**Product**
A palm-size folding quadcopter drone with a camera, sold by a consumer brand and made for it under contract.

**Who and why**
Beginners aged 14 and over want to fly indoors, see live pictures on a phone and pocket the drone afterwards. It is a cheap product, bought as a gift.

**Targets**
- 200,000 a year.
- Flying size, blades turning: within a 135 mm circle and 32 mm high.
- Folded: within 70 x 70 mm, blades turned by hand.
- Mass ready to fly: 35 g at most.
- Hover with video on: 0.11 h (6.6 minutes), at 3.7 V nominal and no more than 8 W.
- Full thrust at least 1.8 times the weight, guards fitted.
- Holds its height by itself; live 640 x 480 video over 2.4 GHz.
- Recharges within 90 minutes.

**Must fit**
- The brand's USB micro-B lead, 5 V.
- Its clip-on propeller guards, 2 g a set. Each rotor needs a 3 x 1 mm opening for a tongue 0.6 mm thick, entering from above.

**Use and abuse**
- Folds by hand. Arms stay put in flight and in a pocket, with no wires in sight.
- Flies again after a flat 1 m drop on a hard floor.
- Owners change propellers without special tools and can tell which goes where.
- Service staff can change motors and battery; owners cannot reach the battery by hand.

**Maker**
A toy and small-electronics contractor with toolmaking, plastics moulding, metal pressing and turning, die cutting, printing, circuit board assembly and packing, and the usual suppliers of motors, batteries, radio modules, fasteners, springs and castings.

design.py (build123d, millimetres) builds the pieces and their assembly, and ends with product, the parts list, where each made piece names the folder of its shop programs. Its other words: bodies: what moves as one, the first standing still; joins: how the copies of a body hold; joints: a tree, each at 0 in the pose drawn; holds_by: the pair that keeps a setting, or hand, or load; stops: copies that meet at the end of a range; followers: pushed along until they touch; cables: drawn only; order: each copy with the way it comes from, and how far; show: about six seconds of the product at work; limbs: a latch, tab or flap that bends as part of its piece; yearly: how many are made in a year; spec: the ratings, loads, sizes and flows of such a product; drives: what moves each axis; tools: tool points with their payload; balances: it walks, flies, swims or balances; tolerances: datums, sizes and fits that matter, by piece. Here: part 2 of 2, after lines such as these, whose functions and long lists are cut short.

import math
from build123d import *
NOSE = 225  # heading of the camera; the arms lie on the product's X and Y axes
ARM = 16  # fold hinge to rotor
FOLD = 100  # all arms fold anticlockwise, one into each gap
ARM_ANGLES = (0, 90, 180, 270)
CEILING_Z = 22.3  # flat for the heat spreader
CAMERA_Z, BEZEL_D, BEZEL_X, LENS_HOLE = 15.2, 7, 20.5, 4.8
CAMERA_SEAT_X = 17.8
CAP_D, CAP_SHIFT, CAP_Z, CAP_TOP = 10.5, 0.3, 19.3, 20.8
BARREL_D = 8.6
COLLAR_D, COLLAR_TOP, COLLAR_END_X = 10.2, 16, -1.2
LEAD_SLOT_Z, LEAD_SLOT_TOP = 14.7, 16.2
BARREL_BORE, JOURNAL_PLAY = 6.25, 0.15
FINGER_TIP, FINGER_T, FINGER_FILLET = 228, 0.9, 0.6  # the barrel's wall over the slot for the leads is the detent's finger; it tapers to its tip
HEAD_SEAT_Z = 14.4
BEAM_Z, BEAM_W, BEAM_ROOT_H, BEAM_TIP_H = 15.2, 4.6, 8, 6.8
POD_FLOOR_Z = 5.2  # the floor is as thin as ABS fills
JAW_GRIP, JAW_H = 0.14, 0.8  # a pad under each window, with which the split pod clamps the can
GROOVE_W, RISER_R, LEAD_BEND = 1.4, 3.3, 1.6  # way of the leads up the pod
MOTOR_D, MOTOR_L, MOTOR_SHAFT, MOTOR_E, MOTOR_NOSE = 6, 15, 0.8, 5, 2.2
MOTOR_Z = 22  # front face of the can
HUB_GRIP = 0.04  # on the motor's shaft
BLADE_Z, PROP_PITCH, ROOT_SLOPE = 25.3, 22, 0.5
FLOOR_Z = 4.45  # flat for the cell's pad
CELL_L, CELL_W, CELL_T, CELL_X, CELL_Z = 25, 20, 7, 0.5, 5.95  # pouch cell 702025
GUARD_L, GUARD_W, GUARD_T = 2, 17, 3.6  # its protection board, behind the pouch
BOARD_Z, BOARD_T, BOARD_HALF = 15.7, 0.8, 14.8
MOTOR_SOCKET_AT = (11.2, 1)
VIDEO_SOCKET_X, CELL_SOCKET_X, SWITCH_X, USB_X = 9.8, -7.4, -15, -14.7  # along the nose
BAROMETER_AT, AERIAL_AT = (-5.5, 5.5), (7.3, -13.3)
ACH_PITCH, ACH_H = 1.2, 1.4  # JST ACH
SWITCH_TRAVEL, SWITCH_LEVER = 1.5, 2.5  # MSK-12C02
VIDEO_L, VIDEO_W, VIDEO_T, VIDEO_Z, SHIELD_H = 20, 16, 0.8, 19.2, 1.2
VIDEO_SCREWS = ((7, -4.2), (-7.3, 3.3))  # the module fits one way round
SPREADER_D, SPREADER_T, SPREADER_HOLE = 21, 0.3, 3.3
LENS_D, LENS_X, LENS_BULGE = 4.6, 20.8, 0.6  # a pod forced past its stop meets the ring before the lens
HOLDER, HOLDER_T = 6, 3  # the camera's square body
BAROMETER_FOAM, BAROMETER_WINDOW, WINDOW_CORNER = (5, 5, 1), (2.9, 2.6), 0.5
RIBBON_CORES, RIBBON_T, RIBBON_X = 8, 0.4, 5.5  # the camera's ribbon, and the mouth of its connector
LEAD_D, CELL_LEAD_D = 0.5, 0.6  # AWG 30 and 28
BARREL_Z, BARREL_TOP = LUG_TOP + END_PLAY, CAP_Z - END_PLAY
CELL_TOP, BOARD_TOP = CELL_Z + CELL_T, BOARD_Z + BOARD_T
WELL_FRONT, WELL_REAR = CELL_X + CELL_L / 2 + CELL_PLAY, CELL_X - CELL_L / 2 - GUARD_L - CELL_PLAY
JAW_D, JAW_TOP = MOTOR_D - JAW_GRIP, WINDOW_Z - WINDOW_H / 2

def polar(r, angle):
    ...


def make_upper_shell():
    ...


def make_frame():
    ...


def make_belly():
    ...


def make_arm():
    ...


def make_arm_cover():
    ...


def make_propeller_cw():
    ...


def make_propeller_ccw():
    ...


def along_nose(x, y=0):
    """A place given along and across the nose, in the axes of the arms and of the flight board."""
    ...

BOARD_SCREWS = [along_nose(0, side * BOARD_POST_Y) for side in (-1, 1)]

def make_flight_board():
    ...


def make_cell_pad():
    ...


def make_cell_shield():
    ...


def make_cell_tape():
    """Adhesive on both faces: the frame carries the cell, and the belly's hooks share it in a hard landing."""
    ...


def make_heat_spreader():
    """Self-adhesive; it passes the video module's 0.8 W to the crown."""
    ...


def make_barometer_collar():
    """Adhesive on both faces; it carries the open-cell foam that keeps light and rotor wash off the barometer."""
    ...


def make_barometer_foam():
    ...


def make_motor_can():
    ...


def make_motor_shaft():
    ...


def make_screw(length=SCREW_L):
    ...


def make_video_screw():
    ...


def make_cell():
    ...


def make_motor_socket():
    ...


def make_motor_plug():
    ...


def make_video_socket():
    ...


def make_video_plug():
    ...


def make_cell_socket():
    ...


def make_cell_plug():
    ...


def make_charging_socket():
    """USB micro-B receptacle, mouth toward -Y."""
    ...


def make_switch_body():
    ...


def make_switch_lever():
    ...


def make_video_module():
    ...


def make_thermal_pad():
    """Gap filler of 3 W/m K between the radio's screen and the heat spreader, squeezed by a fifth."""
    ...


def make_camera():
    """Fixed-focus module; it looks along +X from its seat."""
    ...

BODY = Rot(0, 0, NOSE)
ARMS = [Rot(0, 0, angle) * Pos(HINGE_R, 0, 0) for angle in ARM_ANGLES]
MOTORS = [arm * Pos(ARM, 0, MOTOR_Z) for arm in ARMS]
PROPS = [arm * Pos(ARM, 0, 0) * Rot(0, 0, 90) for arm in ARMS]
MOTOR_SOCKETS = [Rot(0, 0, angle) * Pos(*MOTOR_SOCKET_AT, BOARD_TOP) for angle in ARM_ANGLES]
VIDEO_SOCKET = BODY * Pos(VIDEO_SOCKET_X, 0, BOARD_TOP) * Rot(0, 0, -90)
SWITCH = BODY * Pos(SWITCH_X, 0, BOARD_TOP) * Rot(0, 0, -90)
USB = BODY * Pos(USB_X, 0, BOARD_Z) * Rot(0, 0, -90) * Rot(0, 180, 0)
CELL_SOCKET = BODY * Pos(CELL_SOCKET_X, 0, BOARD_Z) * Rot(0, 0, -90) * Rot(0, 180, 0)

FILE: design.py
if __name__ == "__main__":
    arm, arm_cover, screw, video_screw = make_arm(), make_arm_cover(), make_screw(), make_video_screw()
    motor_can, motor_shaft = make_motor_can(), make_motor_shaft()
    propeller_cw, propeller_ccw = make_propeller_cw(), make_propeller_ccw()
    motor_socket, motor_plug = make_motor_socket(), make_motor_plug()
    assembly = Compound(children=[
        BODY * make_frame(),  # Frame-1
        BODY * make_upper_shell(),  # Upper shell-1
        BODY * make_belly(),  # Belly-1
        *[place * arm for place in ARMS],  # Arm
        *[place * arm_cover for place in ARMS],  # Arm cover
        *[place * motor_can for place in MOTORS],  # Motor can
        *[place * motor_shaft for place in MOTORS],  # Motor shaft
        *[place * propeller_cw for place in PROPS[0::2]],  # Propeller CW
        *[place * propeller_ccw for place in PROPS[1::2]],  # Propeller CCW
        *[place * Pos(0, 0, HEAD_SEAT_Z) * Rot(180, 0, 0) * screw for place in ARMS],  # Hinge screw
        Pos(0, 0, BOARD_Z) * make_flight_board(),  # Flight board-1
        *[Pos(x, y, BOARD_TOP) * screw for x, y in BOARD_SCREWS],  # Board screw
        *[place * motor_socket for place in MOTOR_SOCKETS],  # Motor socket
        *[place * motor_plug for place in MOTOR_SOCKETS],  # Motor plug
        VIDEO_SOCKET * make_video_socket(),  # Video socket-1
        VIDEO_SOCKET * make_video_plug(),  # Video plug-1
        CELL_SOCKET * make_cell_socket(),  # Cell socket-1
        CELL_SOCKET * make_cell_plug(),  # Cell plug-1
        USB * make_charging_socket(),  # Charging socket-1
        SWITCH * make_switch_body(),  # Switch body-1
        SWITCH * Pos(SWITCH_TRAVEL / 2, 0, 0) * make_switch_lever(),  # Switch lever-1
        Pos(*BAROMETER_AT, BOARD_TOP) * make_barometer_collar(),  # Barometer collar-1
        Pos(*BAROMETER_AT, BOARD_TOP + BAROMETER_FOAM[2]) * make_barometer_foam(),  # Barometer foam-1
        BODY * Pos(0, 0, VIDEO_Z) * make_video_module(),  # Video module-1
        BODY * Pos(0, 0, CEILING_Z - SPREADER_T) * make_heat_spreader(),  # Heat spreader-1
        BODY * Pos(0, 0, VIDEO_Z + VIDEO_T + SHIELD_H) * make_thermal_pad(),  # Thermal pad-1
        *[BODY * Pos(x, y, VIDEO_Z) * Rot(180, 0, 0) * video_screw for x, y in VIDEO_SCREWS],  # Video screw
        BODY * Pos(CAMERA_SEAT_X, 0, CAMERA_Z) * make_camera(),  # Camera-1
        BODY * Pos(CELL_X, 0, CELL_Z) * make_cell(),  # Cell-1
        BODY * Pos(CELL_SOCKET_X - 1, 0, CELL_TOP) * make_cell_shield(),  # Cell shield-1
        BODY * Pos(0, 0, CELL_TOP) * make_cell_tape(),  # Cell tape-1
        BODY * Pos(0, 0, FLOOR_Z) * make_cell_pad(),  # Cell pad-1
    ])


# ---------------------------------------------------------------- wiring
def route(body, place, *points):
    """Points of a cable, each (x, y, z, heading), given in the coordinates of a place."""
    turn = Location((0, 0, 0), place.orientation)
    return [[body, list((place * Pos(x, y, z)).position), list((turn * Pos(Vector(heading).normalized())).position)] for x, y, z, heading in points]


UP, DOWN, INWARD = (0, 0, 1), (0, 0, -1), (-1, 0, 0)
PLUG_Z = BOARD_TOP + 0.85


def motor_lead(k, side):
    """Out of the brush cap, up the pod's groove, along the beam, and round the frame's post on the side that unwinds as the arm folds."""
    y, z, low = side * 0.3, (LEAD_SLOT_Z + LEAD_SLOT_TOP) / 2 + side * 0.3, POD_FLOOR_Z + 0.35
    riser, pole, wrap = ARM - RISER_R, MOTOR_SOCKET_AT[0] - side * ACH_PITCH / 2, (BARREL_BORE - LEAD_D) / 2 - 0.03
    loop = 2.2 + side * 0.5
    in_arm = route(f"arm {k + 1}", ARMS[k], (riser + 2 * LEAD_BEND, y, low + LEAD_BEND, DOWN), (riser + LEAD_BEND, y, low, INWARD),
                   (riser, y, low + LEAD_BEND, UP), (riser, y, z - LEAD_BEND, UP), (riser - LEAD_BEND, y, z, INWARD), (4.6, -0.25, z, INWARD),
                   (*polar(wrap - 0.1, 14), z, (*polar(1, 118), 0)), (*polar(wrap, 66), z, (*polar(1, 156), 0)))
    in_hinge = route("frame", ARMS[k], (*polar(wrap, 168), z, (*polar(1, 256), 0)), (*polar(3.8, 208), z, (-1, -1.2, 0)), (*polar(5.2, 211), z, (-1, -0.4, 0)))
    in_body = route("frame", Rot(0, 0, ARM_ANGLES[k]), (15.6, -3.9 - side * 0.3, PLUG_Z - 0.1 + side * 0.2, (-1, -0.7, 0.25)),
                    (pole + loop, -3 - loop, PLUG_Z + 0.4, INWARD), (pole, -3, PLUG_Z + 0.2, (0, 1, 0)), (pole, MOTOR_SOCKET_AT[1] - 2.3, PLUG_Z, (0, 1, 0)))
    return in_arm + in_hinge + in_body


def cell_lead(side, pole):
    """From the protection board in two bights over the pouch: slack to press the plug in from below with the cell lifted out."""
    mouth, turn, z, y = CELL_SOCKET_X - 2.3, CELL_SOCKET_X + 0.1, CELL_TOP + 0.75, (pole + 0.5) * ACH_PITCH
    first, second = ((2.75, 1.8), (1.8, 2.5))[pole]  # radii of the bights
    back, out, end = y + 2 * first, y + 2 * (first + second), GUARD_W / 2 - 1.5 + 0.7 * pole
    points = [(WELL_REAR + 1.4, end, CELL_Z + (CELL_T + GUARD_T) / 2, UP), (WELL_REAR + 3.3, end + 1.7, z - 0.1, (1, 0.7, 0.15)), (turn, out, z, (1, 0, 0)),
              (turn + second, back + second, z, (0, -1, 0)), (turn, back, z, INWARD), (mouth, back, z, INWARD),
              (mouth - first, y + first, z + 0.6, (0, -1, 0.2)), (mouth, y, BOARD_Z - 0.85, (1, 0, 0))]
    return route("frame", BODY, *[(x, side * y, z, (u, side * v, w)) for x, y, z, (u, v, w) in points])


VIDEO_LOOP = [(2.8, 4.5, 90), (2.8, 8, 90), (0.3, 10.5, 180), (-2.2, 8, 270), (-2.2, -0.5, 270), (-4.6, -2.9, 180), (-7, -0.5, 90)]  # x, y, heading


def video_lead(n):
    """In two bights between the boards: slack to plug it in with the shell tipped aside."""
    aside, z = n * (LEAD_D + 0.1), PLUG_Z + 0.7
    loop = [(x + polar(aside, a - 90)[0], y + polar(aside, a - 90)[1], z, (*polar(1, a), 0)) for x, y, a in VIDEO_LOOP]
    x, y = loop[-1][:2]
    return route("frame", BODY, (VIDEO_SOCKET_X - 2.3, n * ACH_PITCH, PLUG_Z, INWARD), *loop, (x, y + VIDEO_Z - z, VIDEO_Z, UP))


def ribbon_core(y):
    """Up from the camera's back in a bight, which is the slack to push it into the connector under the video module."""
    back, z, bend = CAMERA_SEAT_X - HOLDER_T + RIBBON_T, VIDEO_Z - 0.5, 1.5
    return route("frame", BODY, (back, y, CAMERA_Z + HOLDER / 2, UP), (back, y, z + 0.5, UP), (back - bend, y, z + 0.5 + bend, INWARD),
                 (back - 2.2 * bend, y, z + 1, (-0.5, 0, -1)), (VIDEO_L / 2 + 0.2, y, z, INWARD), (RIBBON_X, y, z, INWARD))


def aerial(start, heading, first, last):
    """A quarter-wave wire, laid anticlockwise under the shell's shoulder."""
    arc = [(*polar(15.5, a), CAP_Z, (*polar(1, a + 90), 0)) for a in (first, (first + last) / 2, last)]
    return route("frame", Pos(0, 0, 0), (*start, heading), *arc)


LEAD_COLOURS = [("red", "blue"), ("white", "black")]  # clockwise, anticlockwise
ONE_TO_FOUR = (1, 2, 3, 4)
PROP_OF = {1: "Propeller CW-1", 2: "Propeller CCW-1", 3: "Propeller CW-2", 4: "Propeller CCW-2"}
MOTOR = "coreless motor 6 x 15, shaft 0.8, 3.7 V, 50000 rpm"
SLIDE_SWITCH = "slide switch MSK-12C02, SPDT, surface mount, 6.7 x 2.6, side lever 2.5, 1.5 mm travel, 50 mA"
TAIL = list(polar(1, NOSE - 180)) + [0]
ACROSS = list(polar(1, NOSE - 90)) + [0]
FINGER_AT = (COLLAR_END_X - FINGER_FILLET / 2, (BARREL_D + BARREL_BORE) / 4 - 0.3, (LEAD_SLOT_TOP + BARREL_TOP) / 2)


def on_arm(k, x, y, z):
    return list((ARMS[k - 1] * Pos(x, y, z)).position)


def copies(name, numbers=ONE_TO_FOUR):
    return [f"{name}-{k}" for k in numbers]


product = {
    "name": "Mini folding camera quadcopter drone (toy)",
    "yearly": 200000,
    "pieces": {
        "Frame": {"folder": "frame", "material": "ABS", "finish": "white plastic"},
        "Upper shell": {"folder": "upper_shell", "material": "ABS", "finish": "white plastic"},
        "Belly": {"folder": "belly", "material": "ABS", "finish": "dark grey plastic"},
        "Arm": {"folder": "arm", "material": "ABS", "finish": "white plastic"},
        "Arm cover": {"folder": "arm_cover", "material": "ABS", "finish": "white plastic"},
        "Propeller CW": {"folder": "propeller_cw", "material": "PP", "finish": "#262626 plastic"},
        "Propeller CCW": {"folder": "propeller_ccw", "material": "PP", "finish": "#262626 plastic"},
        "Flight board": {"folder": "flight_board", "material": "FR4", "finish": "green"},
        "Cell pad": {"folder": "cell_pad", "material": "foam", "finish": "black foam"},
        "Cell shield": {"folder": "cell_shield", "material": "PET", "finish": "#d9a520 plastic"},
        "Cell tape": {"folder": "cell_tape", "material": "foam", "finish": "grey foam"},
        "Heat spreader": {"folder": "heat_spreader", "material": "aluminium 1050-H14", "finish": "aluminium"},
        "Barometer collar": {"folder": "barometer_collar", "material": "foam", "finish": "black foam"},
        "Barometer foam": {"folder": "barometer_foam", "material": "foam", "finish": "black foam"},
        "Motor can": {"bought": MOTOR, "material": "steel, black nickel plated", "finish": "blackened steel", "grams": 1.6},
        "Motor shaft": {"bought": MOTOR, "material": "stainless steel", "finish": "steel", "grams": 0.087},
        "Hinge screw": {"bought": "TAPPING 1.4x5", "finish": "blackened steel"},
        "Board screw": {"bought": "TAPPING 1.4x5", "finish": "blackened steel"},
        "Video screw": {"bought": "TAPPING 1.4x3", "finish": "blackened steel"},
        "Cell": {"bought": "lithium polymer pouch cell 702025, 3.7 V, 0.25 Ah, 25C, with protection board and thermistor", "material": "foil pouch, lithium polymer",
                 "finish": "silver foil", "grams": 7},
        "Camera": {"bought": "camera module 640 x 480, fixed focus, 6 x 6, on a ribbon", "material": "plastic", "finish": "black plastic", "grams": 0.25},
        "Video module": {"bought": "WiFi video module 2.4 GHz, 3.7 V 0.8 W, 20 x 16", "material": "circuit board", "finish": "#1f4f9a plastic", "grams": 1.1},
        "Thermal pad": {"bought": "thermal gap pad 10 x 10 x 1, 3 W/m K, self-adhesive", "material": "silicone", "finish": "grey rubber", "grams": 0.25},
        "Motor socket": {"bought": "JST ACH socket BM02B-ACHSS, 2 poles, 2 A", "material": "LCP", "finish": "ivory plastic", "grams": 0.03},
        "Motor plug": {"bought": "JST ACH plug ACHR-02V-S, 2 poles, keyed, 2 A", "material": "PBT", "finish": "white plastic", "grams": 0.02},
        "Video socket": {"bought": "JST ACH socket BM03B-ACHSS, 3 poles, 2 A", "material": "LCP", "finish": "ivory plastic", "grams": 0.04},
        "Video plug": {"bought": "JST ACH plug ACHR-03V-S, 3 poles, keyed, 2 A", "material": "PBT", "finish": "white plastic", "grams": 0.03},
        "Cell socket": {"bought": "JST ACH socket BM04B-ACHSS-A, 4 poles of 2 A in two pairs, 4 A", "material": "LCP", "finish": "ivory plastic", "grams": 0.05},
        "Cell plug": {"bought": "JST ACH plug ACHR-04V-S, 4 poles of 2 A in two pairs, keyed, 4 A", "material": "PBT", "finish": "white plastic", "grams": 0.04},
        "Charging socket": {"bought": "USB micro-B socket, surface mount, 5 V 1.8 A", "material": "stainless steel", "finish": "steel", "grams": 0.2},
        "Switch body": {"bought": SLIDE_SWITCH, "material": "steel", "finish": "steel", "grams": 0.06},
        "Switch lever": {"bought": SLIDE_SWITCH, "material": "PA", "finish": "black plastic", "grams": 0.01},
    },
    "bodies": {
        "frame": ["Frame-1"],
        **{f"arm {k}": [f"Arm-{k}", f"Arm cover-{k}", f"Motor can-{k}"] for k in ONE_TO_FOUR},
        **{f"rotor {k}": [f"Motor shaft-{k}", PROP_OF[k]] for k in ONE_TO_FOUR},
        "switch lever": ["Switch lever-1"],
    },
    "joins": [
        *[[f"Motor can-{k}", f"Arm-{k}", join] for k in ONE_TO_FOUR for join in ("press", "snap")],
        *[[f"Arm cover-{k}", f"Arm-{k}", "press"] for k in ONE_TO_FOUR],  # the shell's cap lies over its inner end
        *[[PROP_OF[k], f"Motor shaft-{k}", "press"] for k in ONE_TO_FOUR],
        *[[part, "Flight board-1", "solder"] for part in (*copies("Motor socket"), "Video socket-1", "Cell socket-1", "Charging socket-1", "Switch body-1")],
        *[[f"Motor plug-{k}", f"Motor socket-{k}", "press"] for k in ONE_TO_FOUR],
        ["Video plug-1", "Video socket-1", "press"],
        ["Cell plug-1", "Cell socket-1", "press"],
        # pads, tape, film and heat spreader are self-adhesive; the camera has a bead of glue round its body
        ["Barometer collar-1", "Flight board-1", "glue"],
        ["Barometer foam-1", "Barometer collar-1", "glue"],
        ["Camera-1", "Upper shell-1", "glue"],
        ["Heat spreader-1", "Upper shell-1", "glue"],
        ["Thermal pad-1", "Heat spreader-1", "glue"],
        ["Cell tape-1", "Cell-1", "glue"],
        ["Cell tape-1", "Frame-1", "glue"],
        ["Cell shield-1", "Cell-1", "glue"],
        ["Cell pad-1", "Belly-1", "glue"],
        ["Belly-1", "Frame-1", "snap"],
    ],
    "joints": [
        *[{"name": f"fold {k}", "type": "hinge", "on": "frame", "moves": f"arm {k}", "at": on_arm(k, 0, 0, BEAM_Z), "axis": [0, 0, 1], "range": [0, FOLD],
           "holds_by": [f"detent {k}", "Upper shell-1"]} for k in ONE_TO_FOUR],
        *[{"name": f"rotor {k}", "type": "hinge", "on": f"arm {k}", "moves": f"rotor {k}", "at": on_arm(k, ARM, 0, MOTOR_Z), "axis": [0, 0, (-1) ** k]} for k in ONE_TO_FOUR],
        {"name": "power", "type": "slide", "on": "frame", "moves": "switch lever", "at": list(SWITCH.position), "axis": [-v for v in ACROSS], "range": [0, SWITCH_TRAVEL]},
    ],
    "stops": [
        *[{"joint": f"fold {k}", "at": angle, "between": [f"Arm-{k}", "Frame-1"]} for k in ONE_TO_FOUR for angle in (0, FOLD)],
        *[{"joint": "power", "at": end, "between": ["Switch lever-1", "Switch body-1"]} for end in (0, SWITCH_TRAVEL)],
    ],
    "limbs": [{"name": f"detent {k}", "of": f"Arm-{k}", "box": [[-5, -3.6, LEAD_SLOT_TOP - 0.1], [COLLAR_END_X - FINGER_FILLET, 4.5, CAP_Z]],
               "at": on_arm(k, *FINGER_AT), "axis": [0, 0, -1], "range": [0, 7.5]} for k in ONE_TO_FOUR],
    "followers": [{"joint": f"detent {k}", "between": [f"detent {k}", "Upper shell-1"], "toward": -1} for k in ONE_TO_FOUR],
    # With its propeller a motor reaches 34000 rpm at 3.7 V and lifts 16 g; the drone hovers at 23300 rpm and 0.28 mN m.
    "drives": [{"joint": f"rotor {k}", "by": [f"Motor can-{k}", f"Motor shaft-{k}"], "rated": 0.00035, "peak": 0.0006, "speed": 34000 * 6} for k in ONE_TO_FOUR],
    "tools": [{"on": "Camera-1", "at": list((BODY * Pos(LENS_X, 0, CAMERA_Z)).position), "payload_kg": 0.002}],
    "balances": True,
    # Rails: VBAT, 3.7 V, 3.85 A at full throttle, from the cell by two pairs of leads to J1 (4 A); its thermistor works on its own protection board.
    #        VSW, the same behind the shunt R11 and the load switch Q5, which the slide switch SW1 works; switching off cuts the motors.
    #        +2V8, 40 mA, from the regulator U5, for controller U1, gyro U2, barometer U3, radio U4 and the shunt's amplifier U7.
    #        VBUS, 5 V 0.25 A, from the micro-B socket J7 to the charger U6. The lamp D9 is lit while it charges; through D11 the lead holds Q5 off.
    # Rotors 1 to 4: 0.45 A each in hover and 0.9 A at peak torque, from VSW through the MOSFETs Q1 to Q4, by two leads to J2 to J5 (2 A). No brakes or encoders.
    #        A blocked rotor would take 2.8 A: the controller reads the shunt at 0.5 V an ampere, ramps the throttle at the start, holds it back to 3.85 A, and cuts all four
    #        within 0.1 s when the current passes 4 A, or lies 0.6 A over what the throttle calls for.
    # Video module: 0.2 A from VSW and one data line, by three leads to J6; it feeds the camera through the ribbon.
    # Lamps: two blue at the nose and two red at the tail, on the board over the belly's slots, and D9 under a louvre, switched by Q6.
    "cables": [
        *[{"d": LEAD_D, "finish": f"{colour} plastic", "through": motor_lead(k, side)} for k in range(4) for side, colour in zip((1, -1), LEAD_COLOURS[k % 2])],
        *[{"d": CELL_LEAD_D, "finish": f"{colour} plastic", "through": cell_lead(side, pole)} for side, colour in ((-1, "red"), (1, "black")) for pole in (0, 1)],
        *[{"d": LEAD_D, "finish": f"{colour} plastic", "through": video_lead(n)} for n, colour in ((1, "red"), (0, "black"), (-1, "yellow"))],
        *[{"d": RIBBON_T, "finish": "#c8781e plastic", "through": ribbon_core((n - (RIBBON_CORES - 1) / 2) * RIBBON_T)} for n in range(RIBBON_CORES)],
        {"d": LEAD_D, "finish": "grey plastic", "through": aerial((*AERIAL_AT, BOARD_TOP), UP, -42, 56)},
        {"d": LEAD_D, "finish": "grey plastic", "through": aerial((*along_nose(-8.5, -VIDEO_W / 2), VIDEO_Z + VIDEO_T / 2), (-1, 1, 0), 115, 200)},
    ],
    "order": [
        {"put": ["Frame-1"]},
        {"group": "board", "steps": [
            {"put": ["Flight board-1"]},
            {"put": [*copies("Motor socket"), "Video socket-1"], "from": [0, 0, 1], "travel": 5},
            {"put": ["Switch body-1", "Switch lever-1"], "from": [0, 0, 1], "travel": 5},
            {"put": ["Cell socket-1", "Charging socket-1"], "from": [0, 0, -1], "travel": 5},
            {"put": ["Barometer collar-1"], "from": [0, 0, 1], "travel": 5},
            {"put": ["Barometer foam-1"], "from": [0, 0, 1], "travel": 5}]},
        {"put": ["@board"], "from": [0, 0, 1], "travel": 12},
        {"put": copies("Board screw", (1, 2)), "from": [0, 0, 1], "travel": 10},
        *[step for k in ONE_TO_FOUR for step in (
            {"group": f"arm {k}", "steps": [
                {"put": [f"Arm-{k}"]},
                {"put": [f"Motor can-{k}", f"Motor shaft-{k}"], "from": [0, 0, 1], "travel": 20}]},
            {"put": [f"@arm {k}"], "from": [0, 0, 1], "travel": 20})],
        # each pair of leads is laid round its post, in sight, and down through the gap at the detent's tip
        {"put": copies("Motor plug"), "from": [0, 0, 1], "travel": 10},
        {"put": copies("Arm cover"), "from": [0, 0, 1], "travel": 10},
        {"group": "top", "steps": [
            {"put": ["Upper shell-1"]},
            {"put": ["Camera-1"], "path": [[4 * v for v in TAIL], [0, 0, -15]]},
            {"put": ["Heat spreader-1"], "from": [0, 0, -1], "travel": 15},
            {"put": ["Thermal pad-1"], "from": [0, 0, -1], "travel": 15},
            {"put": ["Video module-1"], "from": [0, 0, -1], "travel": 15},
            {"put": copies("Video screw", (1, 2)), "from": [0, 0, -1], "travel": 15}]},  # then the ribbon goes into its connector
        {"put": ["Video plug-1"], "from": [0, 0, 1], "travel": 10},
        {"put": ["@top"], "from": [0, 0, 1], "travel": 20},
        {"put": copies("Hinge screw"), "from": [0, 0, -1], "travel": 15},
        {"put": ["Cell plug-1"], "from": [0, 0, -1], "travel": 15},
        {"group": "cell", "steps": [{"put": ["Cell-1"]}, *[{"put": [film], "from": [0, 0, 1], "travel": 5} for film in ("Cell shield-1", "Cell tape-1")]]},
        {"put": ["@cell"], "from": [0, 0, -1], "travel": 15},
        {"group": "belly", "steps": [{"put": ["Belly-1"]}, {"put": ["Cell pad-1"], "from": [0, 0, 1], "travel": 12}]},
        {"put": ["@belly"], "from": [0, 0, -1], "travel": 15},
        {"put": list(PROP_OF.values()), "from": [0, 0, 1], "travel": 8},
    ],
    "show": [
        {"move": {f"fold {k}": FOLD for k in ONE_TO_FOUR} | {"power": SWITCH_TRAVEL}, "seconds": 1.3},
        {"move": {f"fold {k}": 0 for k in ONE_TO_FOUR}, "seconds": 1.3},
        {"move": {"power": 0}, "light": True, "seconds": 0.4},
        {"move": {f"rotor {k}": 2160 for k in ONE_TO_FOUR}, "seconds": 3, "steady": True},
    ],
    # The propellers' bores and the pods' pads are held closer than mouldings usually are: they alone carry the motors' torque.
    "tolerances": {
        **{name: {"features": [{"at": [0, 0, BLADE_Z], "d": MOTOR_SHAFT - HUB_GRIP, "size": [-0.04, 0.02]}]} for name in ("Propeller CW", "Propeller CCW")},
        "Arm": {"features": [{"at": [ARM, 0, JAW_TOP - JAW_H / 2], "d": JAW_D, "size": [-0.04, 0.04]}]},
    },
    "spec": {"size": [90, 90, 28], "grams": 29, "volts": 3.7, "watts": 8, "run_hours": 0.11},
}
